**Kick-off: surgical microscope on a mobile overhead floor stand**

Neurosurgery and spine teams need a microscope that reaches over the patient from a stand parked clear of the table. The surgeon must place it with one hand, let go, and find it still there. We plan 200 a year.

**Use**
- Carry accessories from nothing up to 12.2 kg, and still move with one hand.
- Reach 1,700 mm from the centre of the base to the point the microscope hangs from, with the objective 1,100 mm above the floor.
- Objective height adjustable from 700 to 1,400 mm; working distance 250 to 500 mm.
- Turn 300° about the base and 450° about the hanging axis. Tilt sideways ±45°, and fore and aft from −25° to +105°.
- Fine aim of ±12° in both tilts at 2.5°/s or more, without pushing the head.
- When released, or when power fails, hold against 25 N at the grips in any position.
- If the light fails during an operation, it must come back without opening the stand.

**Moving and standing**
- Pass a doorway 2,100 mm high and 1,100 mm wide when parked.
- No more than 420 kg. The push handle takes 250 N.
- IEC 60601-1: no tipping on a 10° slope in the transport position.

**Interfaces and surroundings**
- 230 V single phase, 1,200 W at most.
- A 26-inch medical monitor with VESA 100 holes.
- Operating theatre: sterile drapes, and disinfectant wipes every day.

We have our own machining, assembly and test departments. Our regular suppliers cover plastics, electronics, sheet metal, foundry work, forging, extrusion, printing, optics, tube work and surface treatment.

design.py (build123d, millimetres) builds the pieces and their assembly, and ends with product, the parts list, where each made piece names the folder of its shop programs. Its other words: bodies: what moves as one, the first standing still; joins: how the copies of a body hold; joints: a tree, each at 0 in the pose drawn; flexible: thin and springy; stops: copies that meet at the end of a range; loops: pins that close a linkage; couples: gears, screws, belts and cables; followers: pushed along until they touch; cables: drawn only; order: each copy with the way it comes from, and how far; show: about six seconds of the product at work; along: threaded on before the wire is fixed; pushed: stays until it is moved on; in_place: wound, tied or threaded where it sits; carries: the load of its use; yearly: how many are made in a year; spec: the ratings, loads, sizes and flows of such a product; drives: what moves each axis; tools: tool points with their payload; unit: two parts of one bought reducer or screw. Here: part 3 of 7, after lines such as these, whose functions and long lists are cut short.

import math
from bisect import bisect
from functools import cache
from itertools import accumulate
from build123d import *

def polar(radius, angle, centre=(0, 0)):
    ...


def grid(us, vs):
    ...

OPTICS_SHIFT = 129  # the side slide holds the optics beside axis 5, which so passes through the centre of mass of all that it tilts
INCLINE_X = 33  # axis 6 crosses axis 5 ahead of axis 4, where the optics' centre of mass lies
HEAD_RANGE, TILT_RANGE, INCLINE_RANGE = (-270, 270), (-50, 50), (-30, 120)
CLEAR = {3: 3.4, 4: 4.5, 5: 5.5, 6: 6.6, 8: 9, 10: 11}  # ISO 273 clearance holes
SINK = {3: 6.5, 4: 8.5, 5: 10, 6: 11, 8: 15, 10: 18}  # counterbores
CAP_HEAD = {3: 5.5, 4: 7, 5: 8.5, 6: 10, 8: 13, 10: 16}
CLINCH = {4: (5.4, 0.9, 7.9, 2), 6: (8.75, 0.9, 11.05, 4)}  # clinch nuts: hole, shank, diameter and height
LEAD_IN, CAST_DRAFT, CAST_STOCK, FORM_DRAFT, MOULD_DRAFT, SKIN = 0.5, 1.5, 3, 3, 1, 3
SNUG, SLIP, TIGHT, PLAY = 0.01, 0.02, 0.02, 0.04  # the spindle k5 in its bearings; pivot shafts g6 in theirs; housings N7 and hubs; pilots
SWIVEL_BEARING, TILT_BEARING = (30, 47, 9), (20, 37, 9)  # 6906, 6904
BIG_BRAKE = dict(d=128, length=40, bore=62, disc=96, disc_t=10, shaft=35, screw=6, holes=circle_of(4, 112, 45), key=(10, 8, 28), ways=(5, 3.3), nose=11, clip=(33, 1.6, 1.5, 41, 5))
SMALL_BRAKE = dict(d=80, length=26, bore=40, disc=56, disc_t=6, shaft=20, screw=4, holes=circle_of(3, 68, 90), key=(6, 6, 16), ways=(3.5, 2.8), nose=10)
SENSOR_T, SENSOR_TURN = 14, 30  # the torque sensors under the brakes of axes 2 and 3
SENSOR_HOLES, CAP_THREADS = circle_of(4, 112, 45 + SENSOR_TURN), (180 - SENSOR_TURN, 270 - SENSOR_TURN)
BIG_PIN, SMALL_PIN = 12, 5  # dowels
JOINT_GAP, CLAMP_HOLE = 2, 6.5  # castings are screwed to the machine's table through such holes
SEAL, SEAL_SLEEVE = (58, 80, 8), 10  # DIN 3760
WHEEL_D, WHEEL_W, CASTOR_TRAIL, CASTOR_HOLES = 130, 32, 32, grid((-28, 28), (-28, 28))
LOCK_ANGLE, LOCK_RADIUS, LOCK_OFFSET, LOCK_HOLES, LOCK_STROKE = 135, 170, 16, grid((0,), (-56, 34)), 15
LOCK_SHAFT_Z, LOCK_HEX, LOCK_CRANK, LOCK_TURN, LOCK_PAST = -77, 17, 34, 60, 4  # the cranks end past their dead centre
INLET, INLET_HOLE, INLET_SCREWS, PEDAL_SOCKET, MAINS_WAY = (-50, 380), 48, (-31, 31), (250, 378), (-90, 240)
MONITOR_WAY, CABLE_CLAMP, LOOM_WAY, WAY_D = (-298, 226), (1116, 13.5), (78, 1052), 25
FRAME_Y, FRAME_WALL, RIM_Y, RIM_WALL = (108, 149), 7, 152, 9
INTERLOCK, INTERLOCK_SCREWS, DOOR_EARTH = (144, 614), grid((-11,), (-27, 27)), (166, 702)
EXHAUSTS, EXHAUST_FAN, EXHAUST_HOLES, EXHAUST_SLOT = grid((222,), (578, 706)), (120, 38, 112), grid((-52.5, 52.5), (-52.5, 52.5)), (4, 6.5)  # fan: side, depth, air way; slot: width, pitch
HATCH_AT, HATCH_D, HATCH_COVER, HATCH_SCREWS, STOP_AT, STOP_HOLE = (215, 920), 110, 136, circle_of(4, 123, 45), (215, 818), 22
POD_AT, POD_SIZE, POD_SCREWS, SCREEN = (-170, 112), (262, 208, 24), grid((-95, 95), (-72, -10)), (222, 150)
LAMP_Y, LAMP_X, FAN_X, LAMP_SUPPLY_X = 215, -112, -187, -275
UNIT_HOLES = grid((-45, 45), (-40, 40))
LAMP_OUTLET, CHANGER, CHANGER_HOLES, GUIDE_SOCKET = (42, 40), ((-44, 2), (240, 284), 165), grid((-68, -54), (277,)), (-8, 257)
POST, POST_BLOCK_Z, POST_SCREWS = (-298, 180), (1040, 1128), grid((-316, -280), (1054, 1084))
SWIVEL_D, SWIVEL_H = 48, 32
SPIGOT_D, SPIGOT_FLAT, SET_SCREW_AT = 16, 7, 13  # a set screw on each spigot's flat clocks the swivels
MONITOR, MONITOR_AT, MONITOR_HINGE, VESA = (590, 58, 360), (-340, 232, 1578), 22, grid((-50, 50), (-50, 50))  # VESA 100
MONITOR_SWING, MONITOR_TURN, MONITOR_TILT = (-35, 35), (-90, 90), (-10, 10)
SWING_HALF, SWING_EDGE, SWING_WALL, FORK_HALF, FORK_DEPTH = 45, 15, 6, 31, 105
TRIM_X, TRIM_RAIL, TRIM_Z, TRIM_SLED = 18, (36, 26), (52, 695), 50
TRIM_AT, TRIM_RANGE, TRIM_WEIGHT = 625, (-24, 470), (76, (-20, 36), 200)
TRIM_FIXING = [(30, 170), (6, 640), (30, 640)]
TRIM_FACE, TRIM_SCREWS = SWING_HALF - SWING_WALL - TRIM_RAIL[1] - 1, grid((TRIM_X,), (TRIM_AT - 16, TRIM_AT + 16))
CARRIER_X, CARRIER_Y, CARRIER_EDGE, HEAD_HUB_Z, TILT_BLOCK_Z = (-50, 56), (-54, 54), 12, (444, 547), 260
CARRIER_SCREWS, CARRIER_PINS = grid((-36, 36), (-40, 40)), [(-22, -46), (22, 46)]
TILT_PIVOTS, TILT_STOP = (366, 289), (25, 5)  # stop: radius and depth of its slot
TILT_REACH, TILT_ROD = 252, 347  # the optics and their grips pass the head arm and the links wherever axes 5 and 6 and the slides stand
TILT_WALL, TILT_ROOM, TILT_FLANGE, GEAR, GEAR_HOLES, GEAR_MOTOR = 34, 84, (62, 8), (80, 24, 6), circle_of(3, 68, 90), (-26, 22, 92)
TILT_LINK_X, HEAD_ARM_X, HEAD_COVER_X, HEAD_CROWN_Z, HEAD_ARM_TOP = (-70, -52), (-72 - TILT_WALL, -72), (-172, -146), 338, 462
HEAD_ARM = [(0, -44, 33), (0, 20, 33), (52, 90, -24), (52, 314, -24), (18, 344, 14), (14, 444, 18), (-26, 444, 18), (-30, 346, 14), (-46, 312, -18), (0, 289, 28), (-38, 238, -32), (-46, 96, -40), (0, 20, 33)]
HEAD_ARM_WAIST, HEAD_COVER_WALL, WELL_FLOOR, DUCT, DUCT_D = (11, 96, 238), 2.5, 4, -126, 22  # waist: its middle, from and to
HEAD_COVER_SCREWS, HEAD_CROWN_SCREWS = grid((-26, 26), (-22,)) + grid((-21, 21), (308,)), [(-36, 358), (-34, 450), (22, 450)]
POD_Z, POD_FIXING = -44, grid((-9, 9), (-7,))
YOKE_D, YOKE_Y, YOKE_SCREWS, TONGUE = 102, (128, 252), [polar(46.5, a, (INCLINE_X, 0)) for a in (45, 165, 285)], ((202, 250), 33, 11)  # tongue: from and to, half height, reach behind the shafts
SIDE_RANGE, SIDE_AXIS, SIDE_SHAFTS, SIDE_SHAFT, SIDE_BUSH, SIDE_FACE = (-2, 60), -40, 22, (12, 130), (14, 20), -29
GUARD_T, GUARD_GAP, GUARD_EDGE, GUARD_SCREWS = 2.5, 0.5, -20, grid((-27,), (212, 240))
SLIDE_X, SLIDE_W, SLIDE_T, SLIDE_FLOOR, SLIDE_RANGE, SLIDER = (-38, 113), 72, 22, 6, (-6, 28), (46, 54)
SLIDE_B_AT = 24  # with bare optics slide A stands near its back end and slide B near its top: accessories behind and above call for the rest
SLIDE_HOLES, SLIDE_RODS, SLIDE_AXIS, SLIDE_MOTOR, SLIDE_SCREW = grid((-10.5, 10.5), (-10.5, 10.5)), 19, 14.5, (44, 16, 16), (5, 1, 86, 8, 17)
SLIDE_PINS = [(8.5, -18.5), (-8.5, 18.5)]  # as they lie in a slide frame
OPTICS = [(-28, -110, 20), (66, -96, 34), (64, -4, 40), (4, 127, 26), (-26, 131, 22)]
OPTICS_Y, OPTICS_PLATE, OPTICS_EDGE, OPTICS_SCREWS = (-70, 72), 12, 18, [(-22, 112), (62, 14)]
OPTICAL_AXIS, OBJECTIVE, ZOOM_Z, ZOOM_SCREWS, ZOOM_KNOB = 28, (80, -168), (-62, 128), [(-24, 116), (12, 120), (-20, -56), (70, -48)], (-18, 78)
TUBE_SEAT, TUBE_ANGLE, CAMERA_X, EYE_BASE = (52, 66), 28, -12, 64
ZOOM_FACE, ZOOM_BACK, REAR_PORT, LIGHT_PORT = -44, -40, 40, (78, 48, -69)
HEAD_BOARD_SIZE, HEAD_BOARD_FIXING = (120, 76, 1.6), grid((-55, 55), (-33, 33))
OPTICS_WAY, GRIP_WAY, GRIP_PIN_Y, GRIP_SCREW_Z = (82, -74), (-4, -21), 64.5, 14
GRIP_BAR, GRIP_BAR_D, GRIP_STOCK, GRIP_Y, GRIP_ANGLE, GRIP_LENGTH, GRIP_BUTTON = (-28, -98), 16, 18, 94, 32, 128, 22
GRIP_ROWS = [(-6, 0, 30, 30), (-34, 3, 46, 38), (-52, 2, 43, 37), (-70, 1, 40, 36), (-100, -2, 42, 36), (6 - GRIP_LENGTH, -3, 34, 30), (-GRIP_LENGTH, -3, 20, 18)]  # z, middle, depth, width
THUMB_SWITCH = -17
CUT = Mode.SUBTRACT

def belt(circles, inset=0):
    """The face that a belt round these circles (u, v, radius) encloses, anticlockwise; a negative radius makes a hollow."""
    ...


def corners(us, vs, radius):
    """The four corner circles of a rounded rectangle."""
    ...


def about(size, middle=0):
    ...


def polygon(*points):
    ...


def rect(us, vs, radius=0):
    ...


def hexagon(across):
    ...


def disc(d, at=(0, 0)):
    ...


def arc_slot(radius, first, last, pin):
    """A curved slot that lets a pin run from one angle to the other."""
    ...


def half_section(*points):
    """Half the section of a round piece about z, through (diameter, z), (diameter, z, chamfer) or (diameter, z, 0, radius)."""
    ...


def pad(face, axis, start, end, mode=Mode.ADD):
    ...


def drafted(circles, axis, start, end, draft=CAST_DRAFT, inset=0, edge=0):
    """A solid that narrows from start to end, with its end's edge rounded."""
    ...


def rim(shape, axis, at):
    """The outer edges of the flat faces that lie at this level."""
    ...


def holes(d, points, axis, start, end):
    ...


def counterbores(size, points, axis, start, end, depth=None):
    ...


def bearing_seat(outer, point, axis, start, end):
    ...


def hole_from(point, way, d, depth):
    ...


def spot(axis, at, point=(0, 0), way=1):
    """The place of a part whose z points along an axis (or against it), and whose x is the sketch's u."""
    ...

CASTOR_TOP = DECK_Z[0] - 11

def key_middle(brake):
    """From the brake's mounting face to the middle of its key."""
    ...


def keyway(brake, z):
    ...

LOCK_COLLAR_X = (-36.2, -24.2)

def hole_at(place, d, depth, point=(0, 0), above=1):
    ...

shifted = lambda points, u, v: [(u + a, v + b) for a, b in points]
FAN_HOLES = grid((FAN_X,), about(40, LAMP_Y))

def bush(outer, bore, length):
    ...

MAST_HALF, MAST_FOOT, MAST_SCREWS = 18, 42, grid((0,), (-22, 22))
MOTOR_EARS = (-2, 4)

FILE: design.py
def drive_seats(point, axis, outside, way, stop):
    """Two bearing seats in a wall, the slot of the shaft's stop pin between two angles, and the screws of the fine tilt gearmotor behind it."""
    _, outer, width = TILT_BEARING
    inside = outside + way * TILT_WALL
    holes(outer - 4, [point], axis, outside, inside)
    bearing_seat(outer, point, axis, outside, outside + way * width)
    bearing_seat(outer, point, axis, inside, inside - way * width)
    counterbores(4, shifted(GEAR_HOLES, *point), axis, outside, inside)
    pad(Pos(*point) * arc_slot(TILT_STOP[0], *stop, SMALL_PIN), axis, outside, outside + way * TILT_STOP[1], CUT)


def link_seats(point, axis, first, last):
    _, outer, width = TILT_BEARING
    holes(outer - 4, [point], axis, first, last)
    bearing_seat(outer, point, axis, first, first + math.copysign(width, last - first))
    bearing_seat(outer, point, axis, last, last - math.copysign(width, last - first))


TILT_COVER_SCREWS = [(-39, 318), (-38, 420), (38, 266), (38, 420)]
TILT_CHIN, TILT_NOTCH, TILT_COVER_TOP = (0, TILT_PIVOTS[1], TILT_PIVOTS[1] - TILT_BLOCK_Z), (-41, 301, -10.5), HEAD_HUB_Z[0] - 3
HEAD_WAY_Z = 416  # the cables leave the tilt block here
LID_T = 2


def make_tilt_block():
    """Its lower corner is cut away for the near grip"""
    (back, front), top = CARRIER_X, HEAD_HUB_Z[0]
    with BuildPart() as part:
        pad(rect(CARRIER_X, CARRIER_Y, CARRIER_EDGE), "z", TILT_BLOCK_Z, top)
        pad(belt([TILT_CHIN, *corners(about(160), (TILT_BLOCK_Z, top + 20), 10)[1:], (-70, TILT_NOTCH[1] - TILT_NOTCH[2] + 10, 10), TILT_NOTCH]), "x", back, front, Mode.INTERSECT)
        room = corners(about(TILT_ROOM), (TILT_BLOCK_Z + 8, TILT_PIVOTS[0] + TILT_ROOM / 2 + 2), 10.5)[1:]
        pad(belt([(*TILT_CHIN[:2], TILT_CHIN[2] - 8), *room, (room[2][0], 340, 10.5), (*TILT_NOTCH[:2], TILT_NOTCH[2] - 7)]), "x", front, back + TILT_WALL, CUT)
        pad(rect(about(60), (TILT_PIVOTS[0], top)), "x", front, back + TILT_WALL, CUT)  # room for the light guide's bend
        pad(rect(CARRIER_Y, (TILT_BLOCK_Z, TILT_COVER_TOP)), "x", front, front - LID_T, CUT)
        drive_seats((0, TILT_PIVOTS[0]), "x", back, 1, [180 + angle for angle in TILT_RANGE])
        link_seats((0, TILT_PIVOTS[1]), "x", back, back + TILT_WALL)
        holes(3, TILT_COVER_SCREWS, "x", front - LID_T, front - LID_T - 9)
        holes(6, CARRIER_SCREWS, "z", top, top - 16)
        holes(SMALL_PIN, CARRIER_PINS, "z", top, top - 9)
        holes(25, [(0, HEAD_WAY_Z + 8)], "y", 0, CARRIER_Y[1])
    return part.part


def make_tilt_cover():
    with BuildPart() as part:
        pad(belt([TILT_CHIN, *corners(about(TILT_ROOM + 6), (TILT_BLOCK_Z, TILT_COVER_TOP), 6)[1:], (*TILT_COVER_SCREWS[0], 6), TILT_NOTCH], 0.5), "x", 0, LID_T)
        holes(CLEAR[3], TILT_COVER_SCREWS, "x", 0, LID_T)
    return part.part


TILT_STACK = TILT_FLANGE[1] + JOINT_GAP + TILT_WALL  # from the flange's face to the gearmotor's
TILT_BRAKE = TILT_STACK + GEAR[1] + GEAR[2]
TILT_SHAFT = TILT_BRAKE + SMALL_BRAKE["length"] + SMALL_BRAKE["disc_t"]
FLANGE_PINS, SLIDER_PINS = [(u, -v) for u, v in SLIDE_PINS], [(-v, u) for u, v in SLIDE_PINS]


def make_tilt_shaft():
    """The shaft of axis 5 and of axis 6"""
    d, t, bore = TILT_FLANGE[0] - PLAY, TILT_FLANGE[1], TILT_BEARING[0] - SLIP
    with BuildPart() as part:
        revolve(half_section((0, 0), (d, 0, LEAD_IN), (d, t, LEAD_IN), (23.5, t), (23.5, t + JOINT_GAP), (bore, t + JOINT_GAP), (bore, TILT_SHAFT - 0.3, LEAD_IN), (0, TILT_SHAFT - 0.3)), Axis.Z)
        holes(4, SLIDE_HOLES, "z", 0, t)
        holes(SMALL_PIN, [*FLANGE_PINS, (TILT_STOP[0], 0)], "z", 0, t)
        holes(8, [(0, 0)], "z", TILT_SHAFT, TILT_SHAFT - 20)
        keyway(SMALL_BRAKE, TILT_BRAKE + key_middle(SMALL_BRAKE))
    return part.part


def make_tilt_sleeve():
    return bush(23.5, TILT_BEARING[0] + 0.1, TILT_BRAKE - TILT_STACK + SMALL_BRAKE["nose"])


def make_tilt_spacer():
    """Lies between the inner rings, so that a shaft's end screw or a link pin's head doesn't load the balls"""
    return bush(23.5, TILT_BEARING[0] + 0.1, TILT_WALL - 2 * TILT_BEARING[2])


LINK_PIN_THREAD, LINK_PIN_NECK, LINK_PIN_HEAD, SMALL_BALL = 17, 3.5, 7, 12


def link_pin_section():
    d, neck = TILT_BEARING[0] - SLIP, -TILT_WALL - LINK_PIN_NECK
    return half_section((0, LINK_PIN_HEAD), (23.5, LINK_PIN_HEAD), (23.5, 0), (d, 0), (d, -TILT_WALL), (9.4, -TILT_WALL), (9.4, neck), (12, neck),
                        (12, -TILT_WALL - LINK_PIN_THREAD, 1), (0, -TILT_WALL - LINK_PIN_THREAD))


def make_link_pin():
    """Its M12 thread draws the shoulder tight on the link; 19 across flats"""
    with BuildPart() as part:
        revolve(link_pin_section(), Axis.Z)
        pad(disc(26) - hexagon(19), "z", LINK_PIN_HEAD, 2, CUT)
    return part.part


def pin_seat(y, thread, start, face, depth):
    """The boss and thread for a link pin (M12) or a rod end's screw (M8)."""
    pad(disc(2 * thread - 0.5, (y, 0)), "x", start, face)
    holes(thread, [(y, 0)], "x", face, face + math.copysign(depth, start - face))


def make_upper_tilt_link():
    back, front = TILT_LINK_X
    with BuildPart() as part:
        pad(belt([(0, 0, 35), (53, -42, -24), (TILT_ROD, 0, 14), (53, 42, -24)]), "x", back, front)
        for y, thread in ((TILT_REACH, 12), (TILT_ROD, 8)):
            pin_seat(y, thread, back, HEAD_ARM_X[1], front - HEAD_ARM_X[1])
        holes(TILT_FLANGE[0], [(0, 0)], "x", front, front - TILT_FLANGE[1])
        counterbores(4, SLIDE_HOLES, "x", back, front)
        holes(SMALL_PIN, FLANGE_PINS, "x", back, front)
    return part.part


def make_lower_tilt_link():
    back, front = TILT_LINK_X
    with BuildPart() as part:
        pad(belt([(0, 0, 13), (40, -49, -40), (TILT_REACH - 40, -49, -40), (TILT_REACH, 0, 13), (TILT_REACH - 40, 49, -40), (40, 49, -40)]), "x", back, front)
        pin_seat(TILT_REACH, 12, back, HEAD_ARM_X[1], front - HEAD_ARM_X[1])
        pin_seat(0, 12, front, CARRIER_X[0], CARRIER_X[0] - back)
    return part.part


def make_head_arm():
    """Hangs plumb beside the optics. It is pocketed between its bearings, and its waist leaves room for the hand on the far grip."""
    (back, front), (middle, low, high) = HEAD_ARM_X, HEAD_ARM_WAIST
    with BuildPart() as part:
        pad(belt(HEAD_ARM), "x", back, front)
        fillet(rim(part.part, "x", front), 4)
        waist = [(-16, 33, 8.5), (16, 33, 8.5), (middle, high + 14, 12), (-46, low, -45)]
        for pocket in ([(0, -48, 24)], waist, corners(about(42), (315, 342), 8.5), corners((-39, 27), (391, 442), 8.5)):
            pad(belt(pocket), "x", back, front - 4, CUT)
        for z in (0, *TILT_PIVOTS):
            link_seats((0, z), "x", back, front)
        holes(4, HEAD_COVER_SCREWS + HEAD_CROWN_SCREWS, "x", back, back + 12)
    return part.part


HEAD_COVER = [*HEAD_ARM[:3], *corners(about(56), (0, HEAD_CROWN_Z - 0.5), 9)[2:], *HEAD_ARM[-4:]], HEAD_COVER_X[1], HEAD_COVER_SCREWS
HEAD_CROWN = corners((-44, 32), (HEAD_CROWN_Z, HEAD_ARM_TOP), 18), HEAD_COVER_X[0], HEAD_CROWN_SCREWS


def duct_skin(outline, back, screws):
    """A cover on the head arm's back, with a well for each screw."""
    face = HEAD_ARM_X[0]
    return drafted(outline, "x", face, back, MOULD_DRAFT, edge=5) - [drafted([(*point, 4.9)], "x", back, face - WELL_FLOOR, MOULD_DRAFT) for point in screws]


def duct_moulding(outline, back, screws, bosses=()):
    face, wall = HEAD_ARM_X[0], HEAD_COVER_WALL
    with BuildPart() as part:
        add(duct_skin(outline, back, screws))
        room = drafted(outline, "x", face, back + wall, MOULD_DRAFT, wall, 5 - wall)
        posts = [drafted([(*point, 7)], "x", back, face, MOULD_DRAFT) for point in screws] + [drafted([(*point, 3.8)], "x", back, back + 13, MOULD_DRAFT) for point in bosses]
        add(room - posts, mode=CUT)
        holes(CLEAR[4], screws, "x", face, face - WELL_FLOOR)
        for point in bosses:
            holes(2.8, [point], "x", back, back + 13)
    return part.part


POD_BOSSES = shifted(POD_FIXING, 0, POD_Z)


def make_head_arm_cover():
    """The duct of the optics' cables."""
    back = HEAD_COVER_X[1]
    with BuildPart() as part:
        add(duct_moulding(*HEAD_COVER, POD_BOSSES))
        holes(7, [(0, POD_Z - 8)], "x", back, back + HEAD_COVER_WALL)
        for z in (HEAD_ARM[0][1] - HEAD_ARM[0][2], HEAD_CROWN_Z):
            holes(DUCT_D, [(DUCT, 0)], "z", *about(16, z))
    return part.part


def make_head_arm_crown():
    with BuildPart() as part:
        add(duct_moulding(*HEAD_CROWN))
        holes(DUCT_D, [(DUCT, 0)], "z", HEAD_CROWN_Z, HEAD_ARM_TOP)
    return part.part


def make_switch_pod():
    """Holds the button that rebalances the stand through the drape."""
    with BuildPart() as part:
        for x, z, size in ((0, 14, (26, 28, 9)), (-16, -40, (38, 38, 15)), (-38, -104, (24, 28, 10))):
            with BuildSketch(Plane((x, 0, z))):
                RectangleRounded(*size)
        loft()
        for x, z, size in ((-9, -20, (24, 26, 9)), (-16, -40, (31, 31, 12)), (-37, -100, (17, 21, 7))):
            with BuildSketch(Plane((x, 0, z))):
                RectangleRounded(*size)
        loft(ruled=True, mode=CUT)
        holes(6, [(-37, 0)], "z", -104, -98)  # lets the powder out
        pad(rect((-18, 14), about(32), 6), "z", -14, 18)
        holes(4, POD_FIXING, "x", 14, 10)
        holes(7.5, POD_FIXING, "x", 10, -40)
        holes(12, [(-4, 0)], "z", 18, 0)
        holes(8, [(-3, 0)], "z", 0, -11)
        holes(7, [(0, -8)], "x", -3, 14)
    return part.part


TILT_ROD_END, TILT_ROD_D = 27, 14


def make_tilt_rod():
    length = TILT_PIVOTS[0] - 2 * TILT_ROD_END
    with BuildPart() as part:
        pad(disc(TILT_ROD_D), "z", 0, length)
        holes(8, [(0, 0)], "z", 0, 24)
        holes(8, [(0, 0)], "z", length, length - 24)
    return part.part


TILT_MOTOR_X = INCLINE_X + GEAR_MOTOR[0]


TONGUE_Y, SIDE_SHAFT_HOLES = TONGUE[0], grid((SIDE_AXIS,), (-SIDE_SHAFTS, SIDE_SHAFTS))
SIDE_ROOM = [y - OPTICS_SHIFT + travel for y, travel in zip(TONGUE_Y, SIDE_RANGE)]
SIDE_START, SIDE_MOTOR_AT = SIDE_ROOM[0] - 10, SIDE_ROOM[1] + 8


def make_side_slide():
    """Hangs on the head arm. The yoke runs on its two shafts, which brings the centre of mass onto axis 5"""
    (back, floor), foot, feet = TILT_LINK_X, SIDE_AXIS - SLIDE_MOTOR[2] / 2 - 1, shifted(SLIDE_FEET, SIDE_MOTOR_AT, 0)
    with BuildPart() as part:
        pad(rect((SIDE_START, SIDE_ROOM[1] + 14), about(2 * (TONGUE[1] - GUARD_GAP)), 5), "x", back, SIDE_FACE)
        pad(belt([(SIDE_ROOM[1] - 10, 0, 21), (TILT_ROD, 0, 11)]), "x", back, foot)
        fillet([e for e in part.edges().filter_by(Axis.X) if abs(e.center().Y - SIDE_ROOM[1] - 14) < 0.01 and abs(e.center().Z) < SIDE_SHAFTS], 4.5)
        pad(rect(SIDE_ROOM, about(100)), "x", SIDE_FACE, floor, CUT)
        pad(rect((SIDE_MOTOR_AT - 1, SIDE_MOTOR_AT + 30), about(SLIDE_MOTOR[1] + 10), 4.5), "x", SIDE_FACE, foot, CUT)
        pad(rect((SIDE_ROOM[1], SIDE_MOTOR_AT + 5), about(10)), "x", SIDE_FACE, SIDE_AXIS - 5, CUT)
        for y, thread in ((TILT_REACH, 12), (TILT_ROD, 8)):
            pin_seat(y, thread, back, HEAD_ARM_X[1], foot - HEAD_ARM_X[1])
        counterbores(3, feet, "x", back, foot, foot - back - 3)
        holes(SIDE_SHAFT[0] + TIGHT, SIDE_SHAFT_HOLES, "y", SIDE_START, SIDE_ROOM[1] + 14)
    return part.part


def make_yoke():
    (near, far), (_, high, reach) = YOKE_Y, TONGUE
    with BuildPart() as part:
        pad(disc(YOKE_D, (INCLINE_X, 0)), "y", near, far)
        pad(rect((SIDE_AXIS - reach, INCLINE_X), about(2 * high), 9), "y", *TONGUE_Y)
        fillet([e for e in part.edges().filter_by(Axis.Y) if abs(abs(e.center().Z) - high) < 0.01 and e.center().X > SIDE_AXIS + reach], 9)
        holes(TILT_ROOM, [(INCLINE_X, 0)], "y", far, near + TILT_WALL)
        pad(rect(about(28, TILT_MOTOR_X), (-60, 0)), "y", far, near + TILT_WALL, CUT)
        drive_seats((INCLINE_X, 0), "y", near, 1, (-INCLINE_RANGE[1], -INCLINE_RANGE[0]))
        holes(3, YOKE_SCREWS, "y", far, far - 9)
        holes(SIDE_BUSH[0], SIDE_SHAFT_HOLES, "y", *TONGUE_Y)
        holes(SLIDE_SCREW[0] + 1.5, [(SIDE_AXIS, 0)], "y", *TONGUE_Y)
        holes(SLIDE_SCREW[3], [(SIDE_AXIS, 0)], "y", TONGUE_Y[1], TONGUE_Y[1] - SLIDE_SCREW[4] - 4)
        for way in (-1, 1):
            holes(3, GUARD_SCREWS, "z", way * high, way * (high - 9))
    return part.part


def make_slide_guard():
    """Rides on the yoke and laps both end walls of the side slide over its whole travel, so that no finger gets between them"""
    high, back, web = TONGUE[1], TILT_LINK_X[0] + 8, SIDE_FACE + GUARD_GAP
    lap = SIDE_RANGE[1] - SIDE_RANGE[0] + 3
    with BuildPart() as part:
        for way in (-1, 1):
            pad(rect((back, GUARD_EDGE), (TONGUE_Y[0] - lap, TONGUE_Y[1] + lap), 4), "z", way * high, way * (high + GUARD_T))
        for face, way in zip(TONGUE_Y, (-1, 1)):
            pad(rect((web, web + GUARD_T), sorted((face + way * GUARD_GAP, face + way * lap))), "z", -high, high)
        holes(CLEAR[3], GUARD_SCREWS, "z", *about(2 * (high + GUARD_T)))
    return part.part


def make_yoke_cover():
    with BuildPart() as part:
        pad(disc(YOKE_D, (INCLINE_X, 0)), "y", 0, LID_T)
        holes(CLEAR[3], YOKE_SCREWS, "y", 0, LID_T)
    return part.part


# ---------------------------------------------------------------- Balance slides and optics
SLIDE_ROOM = (SLIDE_RANGE[0] - SLIDER[0] / 2, SLIDE_RANGE[1] + SLIDER[0] / 2)
SLIDE_MOTOR_AT = SLIDE_ROOM[1] + 8
SLIDE_ROD = 100


def make_slide_frame():
    """Two of these, crossed, bring the optics' centre of mass onto axis 6"""
    with BuildPart() as part:
        pad(rect(SLIDE_X, about(SLIDE_W), 8), "z", 0, SLIDE_T)
        pad(rect(SLIDE_ROOM, about(SLIDER[1] + 4), 4.5), "z", SLIDE_T, SLIDE_FLOOR, CUT)
        pad(rect((SLIDE_MOTOR_AT - 5, SLIDE_MOTOR_AT + SLIDE_MOTOR[0] + 5), about(SLIDE_MOTOR[1] + 10), 4.5), "z", SLIDE_T, SLIDE_AXIS - SLIDE_MOTOR[2] / 2 - 1, CUT)
        pad(rect((SLIDE_ROOM[1] - 5, SLIDE_MOTOR_AT + 5), about(10)), "z", SLIDE_T, SLIDE_AXIS - 5, CUT)
        pad(rect((SLIDE_X[1] - 10, SLIDE_X[1]), about(6)), "z", SLIDE_T, SLIDE_AXIS - 3, CUT)
        holes(CLEAR[4], SLIDE_HOLES, "z", 0, SLIDE_FLOOR)
        holes(SINK[4], SLIDE_HOLES, "z", SLIDE_FLOOR, SLIDE_FLOOR - 2.5)
        holes(SMALL_PIN, SLIDE_PINS, "z", 0, SLIDE_FLOOR)
        holes(CLEAR[3], SLIDE_MOTOR_FIXING, "z", 0, SLIDE_T)
        holes(SINK[3], SLIDE_MOTOR_FIXING, "z", 0, 2.5)
        holes(8, grid((-SLIDE_RODS, SLIDE_RODS), (SLIDE_AXIS,)), "x", SLIDE_X[0], SLIDE_X[0] + SLIDE_ROD + 2)
    return part.part


SLIDE_MOTOR_FIXING = grid((SLIDE_MOTOR_AT + 22, SLIDE_MOTOR_AT + SLIDE_MOTOR[0] - 6), (0,))
SLIDE_FEET = shifted(SLIDE_MOTOR_FIXING, -SLIDE_MOTOR_AT, 0)
SLIDE_PITCH = SLIDE_T + 1


def make_slider():
    with BuildPart() as part:
        pad(rect(about(SLIDER[0]), about(SLIDER[1]), 5), "z", SLIDE_FLOOR + 0.5, SLIDE_PITCH)
        holes(4, SLIDE_HOLES, "z", SLIDE_PITCH, SLIDE_FLOOR)
        holes(SMALL_PIN, SLIDER_PINS, "z", SLIDE_PITCH, SLIDE_FLOOR)
        holes(8.01, grid((-SLIDE_RODS, SLIDE_RODS), (SLIDE_AXIS,)), "x", *about(SLIDER[0]))
        holes(SLIDE_SCREW[0] + 1.5, [(0, SLIDE_AXIS)], "x", *about(SLIDER[0]))
        holes(SLIDE_SCREW[3], [(0, SLIDE_AXIS)], "x", SLIDER[0] / 2, SLIDER[0] / 2 - SLIDE_SCREW[4] - 4)
    return part.part


PLATE_Y = (OPTICS_Y[1] - OPTICS_PLATE, OPTICS_Y[1])
BUTTON_WAY = polar(GRIP_WAY[1], GRIP_ANGLE + 90, polar(GRIP_WAY[0], GRIP_ANGLE, GRIP_BAR))


def make_optics_plate():
    with BuildPart() as part:
        pad(belt(OPTICS), "y", *PLATE_Y)
        fillet(rim(part.part, "y", PLATE_Y[1]), 6)
        counterbores(4, shifted(SLIDE_HOLES, INCLINE_X, SLIDE_B_AT), "y", *PLATE_Y)
        holes(SMALL_PIN, shifted(SLIDE_PINS, INCLINE_X, SLIDE_B_AT), "y", *PLATE_Y)
        counterbores(5, ZOOM_SCREWS, "y", *PLATE_Y[::-1])
        holes(GRIP_BAR_D, [GRIP_BAR], "y", *PLATE_Y)
        holes(4, [(GRIP_PIN_Y, GRIP_BAR[1])], "x", GRIP_BAR[0] - 24, GRIP_BAR[0] + 16)
        holes(24, [OPTICS_WAY], "y", *PLATE_Y)
        holes(4.5, [BUTTON_WAY], "y", *PLATE_Y)
    return part.part


TUBE_PLACE = Location(Plane((TUBE_SEAT[0], 0, TUBE_SEAT[1]), (0, 1, 0), (polar(1, TUBE_ANGLE)[0], 0, polar(1, TUBE_ANGLE)[1])))


def optics_skin():
    near = OPTICS_Y[0]
    with BuildPart() as part:
        add(drafted(OPTICS, "y", PLATE_Y[0], near, 0.6, edge=OPTICS_EDGE))
        add([drafted([(*point, 4.6)], "y", near, ZOOM_FACE - SKIN, MOULD_DRAFT) for point in OPTICS_SCREWS], mode=CUT)
    return part.part


def optics_ports():
    """The openings for the objective, the camera, the binocular tube and the assistant's port, each widening outward."""
    x, z = polar(16.5, TUBE_ANGLE, TUBE_SEAT)
    ports = ((spot("z", -104, (OPTICAL_AXIS, 0), -1), OBJECTIVE[0] + 1), (spot("z", 137, (CAMERA_X, 0)), 27), (spot("x", x - 22, (0, z)), 61), (spot("x", ZOOM_BACK, (0, REAR_PORT), -1), 61))
    return [place * Solid.make_cone(d / 2, d / 2 + 5, 280) for place, d in ports]


def optics_moulding():
    near = OPTICS_Y[0]
    with BuildPart() as part:
        add(optics_skin())
        room = drafted(OPTICS, "y", PLATE_Y[0], near + SKIN, 0.6, SKIN, OPTICS_EDGE - SKIN)
        add(room - [drafted([(*point, 7.2)], "y", near + 1, ZOOM_FACE, MOULD_DRAFT) for point in OPTICS_SCREWS], mode=CUT)
        holes(CLEAR[4], OPTICS_SCREWS, "y", ZOOM_FACE - SKIN, ZOOM_FACE)
        add(optics_ports(), mode=CUT)
    return part.part


def make_optics_shell():
    with BuildPart() as part:
        add(optics_moulding())
        for d, point in ((GRIP_STOCK + 1, GRIP_BAR), (9, ZOOM_KNOB), (4.5, BUTTON_WAY)):
            holes(d, [point], "y", OPTICS_Y[0], ZOOM_FACE)
    return part.part

def make_grip_bar():
    """Pressed into the optics plate and pinned; a cross screw, set only snug, works as a pin in each grip."""
    with BuildPart() as part:
        length, d, land = 2 * (GRIP_Y + 8), GRIP_BAR_D - 0.2, GRIP_BAR_D + 0.04
        first, last, neck = (*(GRIP_Y + 8 - y for y in PLATE_Y[::-1]), length - 29)
        revolve(half_section((0, 0), (d, 0, LEAD_IN), (d, first - 1), (land, first), (land, last - 2), (d - 0.4, last - 2), (d - 0.4, last), (GRIP_STOCK, last), (GRIP_STOCK, neck), (d, neck),
                             (d, length, LEAD_IN), (0, length)), Axis.Z)
        holes(4, [(0, GRIP_Y + 8 - GRIP_PIN_Y)], "x", *about(GRIP_STOCK))
        for z in (8, length - 8):
            hole_from((*polar(GRIP_STOCK / 2, GRIP_ANGLE + 90), z), (*polar(-1, GRIP_ANGLE + 90), 0), 6, GRIP_STOCK)
    return part.part


def grip_body(wall=0):
    with BuildPart() as part:
        for z, x, depth, width in GRIP_ROWS[2 * bool(wall):len(GRIP_ROWS) - bool(wall)]:
            with BuildSketch(Plane((x, 0, z))):
                Ellipse(depth / 2 - wall, width / 2 - wall)
        loft()
    return part.part


def grip(way):
    """A hollow pistol grip that hangs along -z from its hub; way is its outer side."""
    with BuildPart() as part:
        add(grip_body())
        add(grip_body(SKIN), mode=CUT)
        pad(disc(36), "y", -19, 19)
        holes(GRIP_BAR_D + 0.2, [(0, 0)], "y", -19 * way, 8 * way)
        holes(6.3, [(0, 0)], "z", GRIP_SCREW_Z, -17)
        holes(11.5, [(0, 0)], "z", 19, GRIP_SCREW_Z)
        holes(12, [(0, -40)], "x", 30, -30)
        holes(8, [(GRIP_WAY[0], 0)], "z", -60, GRIP_WAY[1] + 3)
        holes(7, [GRIP_WAY], "y", 0, -25 * way)
        holes(16, [(0, -40)], "x", 30, GRIP_BUTTON)
        holes(16, [(0, -40)], "x", -30, THUMB_SWITCH)
        holes(6, [(-3, 0)], "z", -GRIP_LENGTH, 8 - GRIP_LENGTH)  # lets the powder out
    return part.part


def make_near_grip():
    return grip(-1)


def make_far_grip():
    return grip(1)


# ---------------------------------------------------------------- Standard parts
def turned(*points):
    with BuildPart() as part:
        revolve(half_section(*points), Axis.Z)
    return part.part


@cache
def screw(d, length, head="cap"):
    """ISO 4762 cap screw, ISO 7380 button screw or pan-head tapping screw."""
    wide, high = {"cap": (CAP_HEAD.get(d), d), "button": (1.9 * d if d < 6 else 1.75 * d, 0.55 * d), "pan": (1.9 * d, 0.8 * d)}[head]
    top = [(wide, high, 0.1 * d)] if head == "cap" else [(wide, 0.15 * high), (0.85 * wide, 0.55 * high), (0.45 * wide, high)]
    with BuildPart() as part:
        revolve(half_section((0, -length), (d, -length, 0.12 * d), (d, 0), (wide, 0), *top, (0, high)), Axis.Z)
        pad(hexagon(0.8 * d if head == "cap" else 0.6 * d), "z", high, 0.45 * high, CUT)
    return part.part


def countersunk_screw(d, length):
    """ISO 10642."""
    with BuildPart() as part:
        revolve(half_section((0, -length), (d, -length, 0.1 * d), (d, -0.62 * d), (2.24 * d, 0), (0, 0)), Axis.Z)
        pad(hexagon(0.6 * d), "z", 0, -0.36 * d, CUT)
    return part.part


def set_screw(d, length):
    """ISO 4026."""
    with BuildPart() as part:
        revolve(half_section((0, -length), (d, -length, 0.1 * d), (d, 0), (0, 0)), Axis.Z)
        pad(hexagon(d / 2), "z", 0, -0.6 * d, CUT)
    return part.part


@cache
def nut(d, across, high):
    with BuildPart() as part:
        pad(hexagon(across) - disc(d), "z", 0, high)
    return part.part


@cache
def ring(bore, outer, high):
    return turned((bore, 0), (outer, 0), (outer, high), (bore, high))


@cache
def dowel(d, length):
    return turned((0, 0), (d, 0, 0.1 * d), (d, length, 0.1 * d), (0, length))


def raceway(d, outer, width, play=0):
    rim_d, row, half = d + 0.32 * (outer - d) + play, d + 0.5 * (outer - d) + play, width / 5 + play
    return [(rim_d, 0), (rim_d, width / 2 - half), (row, width / 2 - half), (row, width / 2 + half), (rim_d, width / 2 + half), (rim_d, width)]


def inner_ring(d, outer, width):
    return turned((d, 0, 0.4), *raceway(d, outer, width), (d, width, 0.4))


@cache
def outer_ring(d, outer, width):
    return turned((outer, 0, 0.3), (outer, width, 0.3), *raceway(d, outer, width, PLAY)[::-1])


@cache
def locknut(d, outer, high, face=6):
    """DIN 981 slotted nut, whose narrow face bears on the inner ring."""
    with BuildPart() as part:
        revolve(half_section((d, 0), (d + face, 0), (outer, 2.5), (outer, high), (d, high)), Axis.Z)
        for angle in (0, 90, 180, 270):
            pad(Rot(0, 0, angle) * rect((outer / 2 - 2.5, outer), about(6)), "z", 0, high, CUT)
    return part.part


@cache
def clinch_nut(d):
    hole, shank, outer, high = CLINCH[d]
    return turned((d, -shank), (hole, -shank), (hole, 0), (outer, 0), (outer, high), (d, high))


def circlip(brake):
    """DIN 471, placed like the brake."""
    (root, _, thick, outer, _), z = brake["clip"], brake["length"] + brake["disc_t"]
    with BuildPart() as part:
        pad(disc(outer) - disc(root) - rect((0, outer), about(4)), "z", z, z + thick)
    return part.part


def grommet(hole, bore):
    """A rubber bush with a collar, pushed into its hole along -z."""
    return turned((bore, -9), (hole + TIGHT, -9, 0.5), (hole + TIGHT, 0), (hole + 3, 0), (hole + 3, 2, 0.5), (bore, 2))


def blanking_plug(hole, wall):
    return turned((hole - 3, 0), (hole - 3, -wall), (hole + TIGHT, -wall, 0.5), (hole + TIGHT, 0), (hole + 6, 0), (hole + 6, 1.5, 0.8), (0, 1.5), (0, 0))


def shaft_seal():
    """Its lip points to +z."""
    bore, outer, high = SEAL
    return turned((bore + 2, 0), (outer, 0, LEAD_IN), (outer, high, LEAD_IN), (outer - 4, high), (outer - 4, 2), (bore + 6, 2), (bore + 5, high - 1), (bore + 1.5, high - 1), (bore - 0.3, high - 2.5))


def inlet_boot():
    """Covers the inlet's terminals; placed like the inlet."""
    with BuildPart() as part:
        pad(rect(about(31), about(41), 5), "z", -12, -54)
        pad(rect(about(27 - TIGHT), about(37 - TIGHT), 3), "z", -12, -52, CUT)
        holes(8, [(0, -6)], "z", -52, -54)
        holes(4, [(0, 10)], "z", -52, -54)
    return part.part


def drum_face():
    """Hides the cap's screws, and peels off when discs are added."""
    return turned((0, 0), (200, 0), (200, 0.8), (0, 0.8))


def cable_clamp():
    height = MONITOR_WAY[1] - 2 * POST[1] + RIM_Y
    with BuildPart() as part:
        pad(rect((-7, 20), about(12), 2), "z", 0, 3)
        pad(rect(about(14), about(12), 2), "z", 0, height + 7)
        holes(8, [(0, height)], "y", -6, 6)
        holes(CLEAR[4], [(CABLE_CLAMP[1], 0)], "z", 0, 3)
    return part.part


def earth_lug(d):
    """Ring terminal with a toothed face."""
    with BuildPart() as part:
        pad(disc(2 * d + 0.5) + rect(about(4), (-14, 0)) - disc(d + 0.3), "z", 0, 0.8)
    return part.part


def parallel_key(brake):
    """DIN 6885 A, placed like the brake."""
    (width, height, length), z = brake["key"], key_middle(brake)
    with BuildPart() as part:
        floor = brake["shaft"] / 2 - brake["ways"][0]
        pad(belt([(0, z - (length - width) / 2, width / 2), (0, z + (length - width) / 2, width / 2)], -TIGHT / 2), "x", floor, floor + height)
    return part.part


def brake_body(brake, cap_screws=()):
    with BuildPart() as part:
        revolve(half_section((brake["bore"], 0), (brake["d"], 0, 1), (brake["d"], brake["length"], 1), (brake["bore"], brake["length"])), Axis.Z)
        holes(CLEAR[brake["screw"]], brake["holes"], "z", 0, brake["length"])
        for angle in cap_screws:
            hole_from((*polar(brake["d"] / 2, angle), brake["length"] / 2), (*polar(-1, angle), 0), 4, 10)
    return part.part


def brake_hub(brake):
    bore, hub, face = brake["shaft"], brake["bore"] - 2, brake["length"]
    with BuildPart() as part:
        revolve(half_section((bore, brake["nose"]), (hub, brake["nose"]), (hub, face), (brake["disc"], face), (brake["disc"], face + brake["disc_t"], 1), (bore, face + brake["disc_t"])), Axis.Z)
        pad(rect((0, bore / 2 + brake["ways"][1]), about(brake["key"][0] + PLAY)), "z", 0, face + brake["disc_t"], CUT)
    return part.part


@cache
def rod_eye(d, shank):
    """ISO 12240-4 rod end: the pin lies along y, and the shank points to +z."""
    with BuildPart() as part:
        pad(disc(2.8 * d), "y", *about(d + 0.5))
        pad(disc(d), "z", d, shank)
        add(Rot(90, 0, 0) * Solid.make_sphere(0.95 * d + 0.04), mode=CUT)
    return part.part


@cache
def rod_ball(d, width):
    half = width / 2
    with BuildPart() as part:
        Sphere(0.95 * d)
        pad(disc(2 * d) - disc(d + 0.02), "z", -half, half, Mode.INTERSECT)
    return part.part


# ---------------------------------------------------------------- Bought units
def castor_plate():
    with BuildPart() as part:
        pad(rect(about(78), about(78), 9), "z", 0, -4)
        pad(disc(56), "z", -4, -10)
        holes(CLEAR[8], CASTOR_HOLES, "z", 0, -4)
        holes(20, [(0, 0)], "z", 0, -10)
    return part.part


AXLE = (-CASTOR_TRAIL, WHEEL_D / 2 - CASTOR_TOP)


def castor_fork():
    half = WHEEL_W / 2 + 1
    with BuildPart() as part:
        revolve(half_section((0, -14), (54, -14), (54, -10), (19.9, -10), (19.9, -1), (0, -1)), Axis.Z)
        for way in (-1, 1):
            pad(belt([(*AXLE, 14), (12, -17, 6), (-24, -17, 6)]), "y", way * half, way * (half + 3))
        pad(disc(12, AXLE), "y", -half, half)
    return part.part


def castor_wheel():
    half = WHEEL_W / 2
    return turned((12.1, -half), (30, -half), (34, 5 - half), (100, 5 - half), (104, -half), (WHEEL_D, -half, 0, 6), (WHEEL_D, half, 0, 6), (104, half), (100, half - 5), (34, half - 5), (30, half), (12.1, half))


LOCK_RAM = (about(16), (-42, 20))
LOCK_PINS = [polar(LOCK_CRANK, 270 + angle, (0, LOCK_SHAFT_Z)) for angle in (LOCK_PAST - LOCK_TURN, LOCK_PAST)]


def floor_lock_body():
    with BuildPart() as part:
        pad(rect(about(48), (-66, 44), 8), "z", 0, -5)
        pad(rect(about(48), (-47, 25), 4), "z", -5, -95)
        pad(rect(*[(low - 0.05, high + 0.05) for low, high in LOCK_RAM]), "z", -10, -95, CUT)
        pad(rect((0, 18.5), (-36.5, 14)), "z", -60, -95, CUT)
        holes(24.1, [(0, LOCK_SHAFT_Z)], "x", -24, 24)
        holes(CLEAR[8], LOCK_HOLES, "z", 0, -5)
    return part.part


def floor_lock_crank():
    with BuildPart() as part:
        pad(disc(24, (0, LOCK_SHAFT_Z)), "x", LOCK_COLLAR_X[1], 24)
        pad(disc(36, (0, LOCK_SHAFT_Z)), "x", *LOCK_COLLAR_X)
        pad(belt([(0, LOCK_SHAFT_Z, 13.5), (*LOCK_PINS[0], 7)]), "x", 8.2, 18.3)
        pad(disc(8, LOCK_PINS[0]), "x", -7.8, 8.2)
        pad(Pos(0, LOCK_SHAFT_Z) * Rot(0, 0, -LOCK_TURN / 2) * hexagon(LOCK_HEX + 0.1), "x", -40, 40, CUT)
        hole_from((sum(LOCK_COLLAR_X) / 2, 0, LOCK_SHAFT_Z), (0, *polar(1, 270 - LOCK_TURN / 2)), 6, 20)
    return part.part


def floor_lock_foot():
    floor, height = LOCK_STROKE + 0.1 - CASTOR_TOP, LOCK_PINS[0][1]
    rubber = turned((0, floor), (52, floor, 0, 3), (52, floor + 12), (0, floor + 12))
    with BuildPart() as part:
        add(rubber)
        pad(rect(*LOCK_RAM), "z", floor + 12, -14)
        pad(belt([(0, LOCK_SHAFT_Z, 12.3), (0, LOCK_SHAFT_Z + LOCK_STROKE, 12.3)]), "x", *LOCK_RAM[0], CUT)
        pad(belt([(y, height, 4.03) for y, _ in LOCK_PINS]), "x", *LOCK_RAM[0], CUT)
    return part.part


def door_switch():
    """A pin on the door works it through a hole that no finger enters."""
    with BuildPart() as part:
        pad(rect((-18, 5), about(68), 2), "z", 0, 13)
        pad(rect((-18, 5), about(40), 2), "z", 13, 17)
        holes(6, [(0, 0)], "z", 17, 14.35)
        holes(CLEAR[4], INTERLOCK_SCREWS, "z", 0, 13)
    return part.part


def index_plunger(reach, pin=8, thread=12):
    return turned((0, -reach), (pin, -reach, 0.8), (pin, -16), (thread, -16), (thread, 0), (thread + 6, 0), (thread + 6, 8), (13, 8), (13, 16), (28, 22), (28, 36, 0, 5), (0, 36))


def torque_sensor():
    """Sits between the swing arm and a brake, so that it feels just what the closed brake holds. Its screws to the one and to the other alternate, and the gauges lie between them."""
    d, bore = BIG_BRAKE["d"], BIG_BRAKE["bore"]
    with BuildPart() as part:
        revolve(half_section((bore, 0), (d, 0, LEAD_IN), (d, SENSOR_T, LEAD_IN), (bore, SENSOR_T)), Axis.Z)
        for start, end, turn in ((0, 0.5, SENSOR_TURN), (SENSOR_T, SENSOR_T - 0.5, -SENSOR_TURN)):
            for angle in range(45 + turn, 405 + turn, 90):
                pad(polygon((0, 0), polar(d, angle - 15), polar(d, angle + 45)), "z", start, end, CUT)
        counterbores(6, BIG_BRAKE["holes"], "z", SENSOR_T, 0, 7)
        holes(6, SENSOR_HOLES, "z", SENSOR_T, 2)
    return part.part


def trim_axis():
    """A channel with the motor at its foot and the lead screw inside it; drawn in the swing arm's frame."""
    (width, height), wall = TRIM_RAIL, SWING_HALF - SWING_WALL
    with BuildPart() as part:
        pad(rect(about(width, TRIM_X), (wall - height, wall), 2), "z", *TRIM_Z)
        pad(trim_tee(PLAY), "z", TRIM_AT - TRIM_SLED / 2 - TRIM_RANGE[1], TRIM_AT + TRIM_SLED / 2 - TRIM_RANGE[0], CUT)
        holes(5, TRIM_FIXING, "y", wall, wall - 7.5)
    return part.part


def trim_tee(play=0):
    wall = SWING_HALF - SWING_WALL
    return rect(about(28 + 2 * play, TRIM_X), (TRIM_FACE + 6 - play, wall - 8 + play)) + rect(about(18 + 2 * play, TRIM_X), (TRIM_FACE, wall - 8))


def trim_sled():
    with BuildPart() as part:
        pad(trim_tee(), "z", *about(TRIM_SLED, TRIM_AT))
        holes(6, TRIM_SCREWS, "y", TRIM_FACE, TRIM_FACE + 14)
    return part.part


def tapped_box(size, points, radius=3):
    """A unit that stands on z = 0 and has M4 holes in its underside."""
    with BuildPart() as part:
        pad(rect(about(size[0]), about(size[1]), radius), "z", 0, size[2])
        holes(4, points, "z", 0, 9)
    return part.part


def xenon_lamp():
    with BuildPart() as part:
        add(tapped_box((120, 104, 66), UNIT_HOLES))
        for x in range(-50, 51, 10):
            pad(rect(about(5, x), about(110)), "z", 54, 66, CUT)
        pad(rect((58, 88), (-44, 16), 8) - rect((50, 80), (-36, 8), 4), "z", 14, 22)
        pad(disc(18, LAMP_OUTLET), "x", 60, CHANGER[0][0] - LAMP_X - 0.5)
    return part.part


def lamp_changer():
    """Stands before both lamps' outlets. Its mirror turns one of them onto the light guide, and its iris dims the light."""
    xs, ys, height = CHANGER
    with BuildPart() as part:
        pad(rect(xs, ys, 3), "z", 0, height)
        pad(rect((CHANGER_HOLES[0][0] - 6, xs[0] + 4), about(13, CHANGER_HOLES[0][1]), 2), "z", 0, 10)
        pad(disc(16, GUIDE_SOCKET), "z", height, height + 14)
        holes(4, CHANGER_HOLES, "z", 0, 9)
    return part.part


def exhaust_fan():
    size, depth, way = EXHAUST_FAN
    with BuildPart() as part:
        pad(rect(about(size), about(size), 6) - disc(way), "z", 0, depth)
        pad(disc(48), "z", 3, depth)
        for angle in (0, 60, 120):
            pad(Rot(0, 0, angle) * rect(about(way + 2), about(9)), "z", 14, 20)
        holes(4, EXHAUST_HOLES, "z", 0, 12)
    return part.part


def stop_button():
    return turned((0, -26), (STOP_HOLE, -26, 0.5), (STOP_HOLE, 0), (30, 0), (30, 6, 1), (18, 6), (18, 11), (36, 11), (36, 22, 0, 7), (0, 22))


def lamp_supply():
    """An open chassis with its ring choke and ignition coil."""
    with BuildPart() as part:
        add(tapped_box((124, 110, 14), UNIT_HOLES))
        pad(rect((-62, -59), (-52, 52)), "z", 14, 62)
        pad(disc(46, (-28, 36)) - disc(20, (-28, 36)), "y", -45, -23)
        pad(rect((-44, -12), (-45, -23)), "z", 14, 18)
        pad(rect((0, 56), (-48, 48), 2), "z", 14, 34)
        pad(disc(24, (28, 45)), "y", -40, 40)
        pad(disc(30, (-30, 24)), "z", 14, 56)
    return part.part


def lamp_fan():
    with BuildPart() as part:
        pad(rect(about(62), (0, 66), 4), "x", -12, 12)
        pad(disc(54, (0, 37)) - disc(24, (0, 37)), "x", -12, 12, CUT)
        for angle in (0, 60, 120):
            pad(Pos(0, 37) * Rot(0, 0, angle) * rect(about(58), about(7)), "x", -3, 3)
        holes(4, shifted(FAN_HOLES, -FAN_X, -LAMP_Y), "z", 0, 9)
    return part.part


COMPUTER_X = (LAMP_X + LAMP_SUPPLY_X) / 2
COMPUTER_HOLES = grid((LAMP_SUPPLY_X + UNIT_HOLES[0][0] - COMPUTER_X, LAMP_X - UNIT_HOLES[0][0] - COMPUTER_X), (UNIT_HOLES[0][1], UNIT_HOLES[1][1]))


def mains_inlet():
    """IEC 60320 C14 with two fuses, a filter and a lit switch."""
    with BuildPart() as part:
        pad(rect(about(54), about(76), 6), "z", 0, 3)
        pad(rect(about(27), about(37), 3), "z", 0, -42)
        pad(rect(about(22), (4, 20), 2), "z", 3, 8)
        pad(rect(about(24), (-17, -1), 3), "z", 3, -14, CUT)
        holes(CLEAR[4], grid((0,), INLET_SCREWS), "z", 0, 3)
    return part.part


def panel_part(hole, collar, high, behind):
    """A round socket, lamp or button with a collar."""
    return turned((0, -behind), (hole, -behind, 0.4), (hole, 0), (collar, 0), (collar, 2.5, 0.8), (0.65 * collar, 2.5), (0.65 * collar, high, 0.4), (0, high))


def touch_screen():
    with BuildPart() as part:
        pad(rect(about(SCREEN[0]), about(SCREEN[1]), 3), "z", 0, 11)
        pad(rect(about(SCREEN[0] - 62), about(SCREEN[1] - 50, 12), 3), "z", 0, -8)
    return part.part


def thumb_screw():
    return turned((0, -8), (4, -8, 0.5), (4, 0), (9, 0), (9, 6), (17, 9), (17, 15, 0, 2), (0, 15))


SWIVEL_PIN = 16.5


def spigot_flat(angle, start, end):
    pad(Rot(0, 0, angle) * rect((SPIGOT_FLAT, SPIGOT_D), about(SPIGOT_D)), "z", start, end, CUT)


def swivel_housing(travel, flat):
    spigot = SPIGOT_D - SLIP
    with BuildPart() as part:
        revolve(half_section((0, -24), (spigot, -24, 1), (spigot, 0), (SWIVEL_D, 0, 1), (SWIVEL_D, SWIVEL_H - 8, 0.5), (20.06, SWIVEL_H - 8), (20.06, 5), (0, 5)), Axis.Z)
        pad(arc_slot(SWIVEL_PIN, *travel, 5), "z", SWIVEL_H - 8, SWIVEL_H - 15, CUT)
        spigot_flat(flat, *about(8, -SET_SCREW_AT))
    return part.part


def swivel_stem():
    spigot = SPIGOT_D - SLIP
    with BuildPart() as part:
        revolve(half_section((0, 6), (20, 6), (20, SWIVEL_H - 8), (SWIVEL_D, SWIVEL_H - 8, 0.5), (SWIVEL_D, SWIVEL_H, 1), (spigot, SWIVEL_H), (spigot, SWIVEL_H + 24, 1), (0, SWIVEL_H + 24)), Axis.Z)
        holes(5, [(SWIVEL_PIN, 0)], "z", SWIVEL_H - 8, SWIVEL_H)
        spigot_flat(90, *about(8, SWIVEL_H + SET_SCREW_AT))
    return part.part


HINGE_BACK = POST[1] + MAST_HALF - MONITOR_AT[1] + MONITOR_HINGE
HINGE_TONGUE = ((0, MONITOR_HINGE), about(6))


def hinge_base():
    with BuildPart() as part:
        pad(rect((HINGE_BACK, 11), about(60), 2), "x", -20, 20)
        holes(16.06, [(0, 0)], "x", -20, 20)
        for angle in (*MONITOR_TILT, 0):
            pad(Rot(0, 0, angle) * rect(*HINGE_TONGUE), "x", -14.05, 14.05, CUT)
        holes(6, MAST_SCREWS, "y", HINGE_BACK, HINGE_BACK + 14)
    return part.part


def hinge_plate():
    with BuildPart() as part:
        pad(disc(16), "x", -20, 20)
        pad(rect(*HINGE_TONGUE), "x", -14, 14)
        pad(rect(about(118), about(118), 8), "y", MONITOR_HINGE - 3, MONITOR_HINGE)
        holes(CLEAR[4], VESA, "y", MONITOR_HINGE - 3, MONITOR_HINGE)
    return part.part


def monitor():
    width, depth, height = MONITOR
    with BuildPart() as part:
        add(drafted(corners(about(width - 8), about(height - 8), 32), "y", depth - 30, 0, 35, edge=6))
        pad(rect(about(width), about(height), 14), "y", depth - 30, depth)
        pad(rect(about(width - 34), about(height - 44, 5)), "y", depth, depth - 2, CUT)
        for x in range(-240, 241, 20):
            pad(rect(about(8, x), (110, 140), 3), "y", 0, 2, CUT)
        holes(4, VESA, "y", 0, 10)
    return part.part


def monitor_screen():
    width, depth, height = MONITOR
    with BuildPart() as part:
        pad(rect(about(width - 34.2), about(height - 44.2, 5)), "y", depth - 2, depth - 0.5)
    return part.part


def monitor_corner():
    """One of four rubber guards, about its corner of the case."""
    with BuildPart() as part:
        pad(rect((-64, 5), (-30, 5), 12), "y", -15, 15)
        pad(rect((-200, 0), (-200, 0), 14), "y", -15, 15, CUT)
    return part.part


def screw_motor(size, feet, tap):
    """A gearmotor along +x from its output face, whose foot lies toward -z."""
    length, width, height = size
    with BuildPart() as part:
        pad(rect(about(width), about(height), 2), "x", 0, length)
        if tap == 5:
            pad(rect((4, length - 4), about(62), 4), "z", *MOTOR_EARS)
            holes(CLEAR[tap], feet, "z", *MOTOR_EARS)
        else:
            pad(rect((2, length - 2), about(10)), "z", -height / 2, -height / 2 - 1)
            holes(tap, feet, "z", -height / 2 - 1, 0)
        holes(tap * 2 - 1.94, [(0, 0)], "x", 0, 6)
    return part.part


def lead_screw(size, stub):
    d, _, length, _, _ = size
    with BuildPart() as part:
        pad(disc(d), "x", -0.2, -length)
        pad(disc(stub), "x", -0.2, 5.5)
    return part.part


def lead_nut(size):
    """Threaded outside, with a collar that a spanner takes by its flats."""
    d, _, _, outer, length = size
    with BuildPart() as part:
        pad(disc(outer) - disc(d + 0.1), "x", 0, -length)
        pad((disc(1.2 * outer) & rect(about(2 * outer), about(1.1 * outer))) - disc(d + 0.1), "x", 0, 3)
    return part.part


def tilt_gear():
    d, high, _ = GEAR
    offset, motor, reach = GEAR_MOTOR
    with BuildPart() as part:
        pad(disc(d) - disc(32.06), "z", 0, high)
        pad(disc(motor, (offset, high / 2)), "y", 20, reach)
        holes(4, [(u, -v) for u, v in GEAR_HOLES], "z", 0, 10)
    return part.part


def tilt_gear_output():
    d, high, plate = GEAR
    with BuildPart() as part:
        revolve(half_section((25, 3), (32, 3), (32, high + 0.3), (d - 2, high + 0.3), (d - 2, high + plate), (25, high + plate)), Axis.Z)
        holes(4, SMALL_BRAKE["holes"], "z", high, high + plate)
    return part.part


def hose_elbow():
    with BuildPart() as part:
        revolve(half_section((30, -6), (39.9, -6), (39.9, 1), (46, 1), (46, 48, 0, 14), (0, 48), (0, 44), (30, 44, 0, 8)), Axis.Z)
        pad(disc(44, (0, 25)), "x", -12, -34)
        holes(38.5, [(0, 25)], "x", -22, -34)
        holes(28, [(0, 25)], "x", 0, -34)
    return part.part


def zoom_unit():
    """Zoom 6:1 with its motor, beam splitters, image injector and illuminator."""
    with BuildPart() as part:
        pad(rect((ZOOM_BACK, 78), ZOOM_Z, 3), "y", ZOOM_FACE, PLATE_Y[0])
        pad(rect(about(16, LIGHT_PORT[0] - 2), about(18, LIGHT_PORT[2] + 2), 3), "y", 20, LIGHT_PORT[1])
        split(bisect_by=Plane(TUBE_PLACE), keep=Keep.BOTTOM)
        holes(5, ZOOM_SCREWS, "y", PLATE_Y[0], PLATE_Y[0] - 10)
        holes(60, [(OPTICAL_AXIS, 0)], "z", ZOOM_Z[0], ZOOM_Z[0] + 10)
        holes(25.4, [(CAMERA_X, 0)], "z", ZOOM_Z[1], ZOOM_Z[1] - 6)
        hole_at(TUBE_PLACE, 52, 9)
        holes(52, [(0, REAR_PORT)], "x", ZOOM_BACK, ZOOM_BACK + 9)
        holes(4, OPTICS_SCREWS, "y", ZOOM_FACE, ZOOM_FACE + 12)
        holes(8, [ZOOM_KNOB], "y", ZOOM_FACE, -32)
        holes(3, HEAD_BOARD_HOLES, "y", ZOOM_FACE, -34)
    return part.part


HEAD_BOARD_AT = (6, 0)
HEAD_BOARD_HOLES = shifted([(v, u) for u, v in HEAD_BOARD_FIXING], *HEAD_BOARD_AT)


def port_cap():
    return turned((0, -8), (52, -8, LEAD_IN), (52, 0), (60, 0), (60, 12, 2), (0, 12))


def objective():
    """Contact rings in its mount feed the focus motor and the lasers, so it has no lead."""
    d, end = OBJECTIVE
    length = ZOOM_Z[0] - end
    return turned((0, 8), (60, 8), (60, 0), (d, 0), (d, 14 - length), (d + 6, 14 - length), (d + 6, -length, 2), (68, -length), (68, 4 - length), (0, 4 - length))


def camera():
    """C-mount, 1 inch by 32."""
    with BuildPart() as part:
        revolve(half_section((0, -4), (25.4, -4), (25.4, 0), (26, 0), (26, 27), (0, 27)), Axis.Z)
        pad(belt([(-12, 30, 4), (48, 30, 4), (47, 41, 5), (14, 38, 8)]), "y", -14, 39)
    return part.part
